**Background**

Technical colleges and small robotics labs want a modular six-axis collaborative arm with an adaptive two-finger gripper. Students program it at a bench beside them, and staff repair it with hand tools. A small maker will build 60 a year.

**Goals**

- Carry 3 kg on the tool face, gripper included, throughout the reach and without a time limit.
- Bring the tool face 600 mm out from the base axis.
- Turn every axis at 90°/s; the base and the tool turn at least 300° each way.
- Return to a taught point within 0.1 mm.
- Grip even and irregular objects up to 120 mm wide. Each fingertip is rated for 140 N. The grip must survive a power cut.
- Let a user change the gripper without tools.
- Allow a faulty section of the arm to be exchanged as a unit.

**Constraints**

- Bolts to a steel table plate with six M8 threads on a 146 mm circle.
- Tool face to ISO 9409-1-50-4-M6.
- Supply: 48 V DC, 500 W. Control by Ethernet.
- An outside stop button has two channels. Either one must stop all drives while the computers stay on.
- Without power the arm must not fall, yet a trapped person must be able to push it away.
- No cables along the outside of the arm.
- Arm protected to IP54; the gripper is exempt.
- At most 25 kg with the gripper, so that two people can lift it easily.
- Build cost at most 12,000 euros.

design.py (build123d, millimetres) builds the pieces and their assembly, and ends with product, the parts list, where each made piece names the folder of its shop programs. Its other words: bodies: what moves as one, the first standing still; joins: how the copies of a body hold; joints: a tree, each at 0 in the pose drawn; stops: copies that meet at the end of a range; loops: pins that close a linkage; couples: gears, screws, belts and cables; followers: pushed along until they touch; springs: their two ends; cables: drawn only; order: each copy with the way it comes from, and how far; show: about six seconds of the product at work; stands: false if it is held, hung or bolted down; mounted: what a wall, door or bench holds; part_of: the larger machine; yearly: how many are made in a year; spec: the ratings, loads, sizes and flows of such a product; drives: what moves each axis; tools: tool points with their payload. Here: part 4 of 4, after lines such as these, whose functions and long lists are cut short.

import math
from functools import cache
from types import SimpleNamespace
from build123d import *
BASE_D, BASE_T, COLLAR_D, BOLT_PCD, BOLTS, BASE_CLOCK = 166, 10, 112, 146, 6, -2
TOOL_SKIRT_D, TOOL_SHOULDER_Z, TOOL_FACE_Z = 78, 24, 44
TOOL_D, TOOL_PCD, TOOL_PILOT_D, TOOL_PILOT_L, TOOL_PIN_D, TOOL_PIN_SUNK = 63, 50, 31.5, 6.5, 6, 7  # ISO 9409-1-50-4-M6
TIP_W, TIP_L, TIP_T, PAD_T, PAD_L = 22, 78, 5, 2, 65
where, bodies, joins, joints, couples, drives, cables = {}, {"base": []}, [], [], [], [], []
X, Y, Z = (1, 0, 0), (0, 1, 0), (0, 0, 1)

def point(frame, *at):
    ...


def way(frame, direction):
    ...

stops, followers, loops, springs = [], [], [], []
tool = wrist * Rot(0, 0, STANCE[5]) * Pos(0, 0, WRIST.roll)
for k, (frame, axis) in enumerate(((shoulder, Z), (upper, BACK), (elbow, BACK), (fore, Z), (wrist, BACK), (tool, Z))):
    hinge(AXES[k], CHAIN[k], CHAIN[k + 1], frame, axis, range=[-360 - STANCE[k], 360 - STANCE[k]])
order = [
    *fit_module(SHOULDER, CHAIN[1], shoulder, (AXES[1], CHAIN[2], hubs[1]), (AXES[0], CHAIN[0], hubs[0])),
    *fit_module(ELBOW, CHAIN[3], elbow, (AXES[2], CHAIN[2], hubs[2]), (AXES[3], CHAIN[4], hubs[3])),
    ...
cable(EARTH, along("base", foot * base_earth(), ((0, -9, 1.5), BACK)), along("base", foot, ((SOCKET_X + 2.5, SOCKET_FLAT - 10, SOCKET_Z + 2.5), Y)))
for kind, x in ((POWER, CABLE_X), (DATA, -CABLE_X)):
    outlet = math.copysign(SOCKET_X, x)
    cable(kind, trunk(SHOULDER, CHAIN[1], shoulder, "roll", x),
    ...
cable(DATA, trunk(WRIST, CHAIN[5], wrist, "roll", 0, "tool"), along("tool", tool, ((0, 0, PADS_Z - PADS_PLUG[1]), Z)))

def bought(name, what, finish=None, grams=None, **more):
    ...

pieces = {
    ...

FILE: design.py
    **bought("Bush 10", "plain bush 5 x 7 x 10, sintered bronze", "bronze", 1.3), **bought("Bush 20", "plain bush 5 x 7 x 20, sintered bronze", "bronze", 2.6)}

product = {
    "name": "Modular six-axis collaborative arm with two-finger gripper",
    "yearly": 60,
    "pieces": pieces,
    "bodies": bodies,
    "joins": joins,
    "joints": joints,
    "stops": stops,
    "followers": followers,
    "loops": loops,
    "couples": couples,
    "springs": springs,
    # The flange carries 3 kg. The gripper with its coupling sleeve and thumb screws weighs 1.4 kg of that, which leaves 1.6 kg in the pads.
    # Payload against reach, from the base's axis to the wrist's centre, 533 mm at most.
    # Without a time limit, inside the rated torques: tool down, 1.6 kg in the pads out to 480 mm and 0.9 kg at full reach; tool level, 0.8 kg out to 420 mm.
    # Beyond that in passing only, and the controller keeps each drive's mean square torque within its rating: the level arm with 1.6 kg in the pads
    # asks 64, 34 and 10.5 Nm of shoulder, elbow and wrist, under 60% of their peaks. Their brakes hold 100, 60 and 20 Nm.
    "drives": drives,
    "tools": [{"on": "Tool flange-1", "at": point(tool, 0, 0, TOOL_FACE_Z), "payload_kg": 3}],
    # 48 V, 12 A from the outside supply, whose chopper takes the braking energy: power socket, then the black trunk from drive board to drive board.
    # Each drive board: a fuse, a capacitor that damps the inlet, 3.3 V for its carrier and the encoders (grey leads), and a switched rail for two bridges (orange leads) and two brakes (red leads, 0.13 A).
    # A bridge reads all three phase currents. It loses 2 W at the shoulder's peak of 7 A, and 0.5 W at the rated torque.
    # The blue trunk carries Ethernet and the two channels of the outside stop button. Every carrier and the tool board latch both and read them back:
    # A cuts the rail of motors and brakes, B holds their switches off, so either stops all seven drives until they are armed again.
    # A reset of a module's controller clears both of its latches at once, and its watchdog does so within 30 ms of a hang; the brakes then close.
    # The wrist's board feeds the tool's contacts through a switch and a resettable fuse of 1.1 A, and only while a tool is on. The tool board makes 24 V for the gripper's bridge.
    # The green leads earth the base and both ends of each link.
    # Each trunk is a bundle of loose, finely stranded single wires, which share the twist; they are threaded first and then put into their plugs
    "cables": cables,
    "order": order,
    "show": [
        {"move": {"base turn": -35, "shoulder": 35, "elbow": 55, "forearm roll": 39, "wrist bend": 50, "tool roll": -41}, "seconds": 1.4},
        {"move": {"shoulder": 50, "elbow": 60, "wrist bend": 31}, "seconds": 0.6},
        {"move": {"grip": 840}, "seconds": 0.9},
        {"move": {"base turn": 55, "shoulder": 20, "elbow": 50, "forearm roll": 70, "wrist bend": 60, "tool roll": 49}, "seconds": 1.2},
        {"move": {"shoulder": 45, "elbow": 62, "forearm roll": 39, "wrist bend": 34}, "seconds": 0.6},
        {"move": {"grip": 0}, "seconds": 0.9},
        {"move": {"base turn": 0, "shoulder": 0, "elbow": 0, "forearm roll": 0, "wrist bend": 0, "tool roll": 0}, "seconds": 1.2}],
    "stands": False,
    "part_of": "robot work table",  # the arm is a product of its own, bolted into the threads of a steel table plate
    "mounted": ["Base-1", *(f"Base bolt-{k + 1}" for k in range(BOLTS))],
    "spec": {"grams": 22000, "volts": 48, "watts": 500,
             "ip": 54,  # for the arm: each joint has a V-ring and a gasket, and the base a drain; clamped faces get a film of flange sealant
             "mates": [["Base-1", f"PCD {BOLT_PCD}"], ["Tool flange-1", f"PCD {TOOL_PCD}"]],
             "loads": [{"on": "Fingertip-1", "newtons": 140, "way": way(tool, X), "at": point(where["Pad"][0], 0, PAD_L / 2 - 5, 0)}]}}
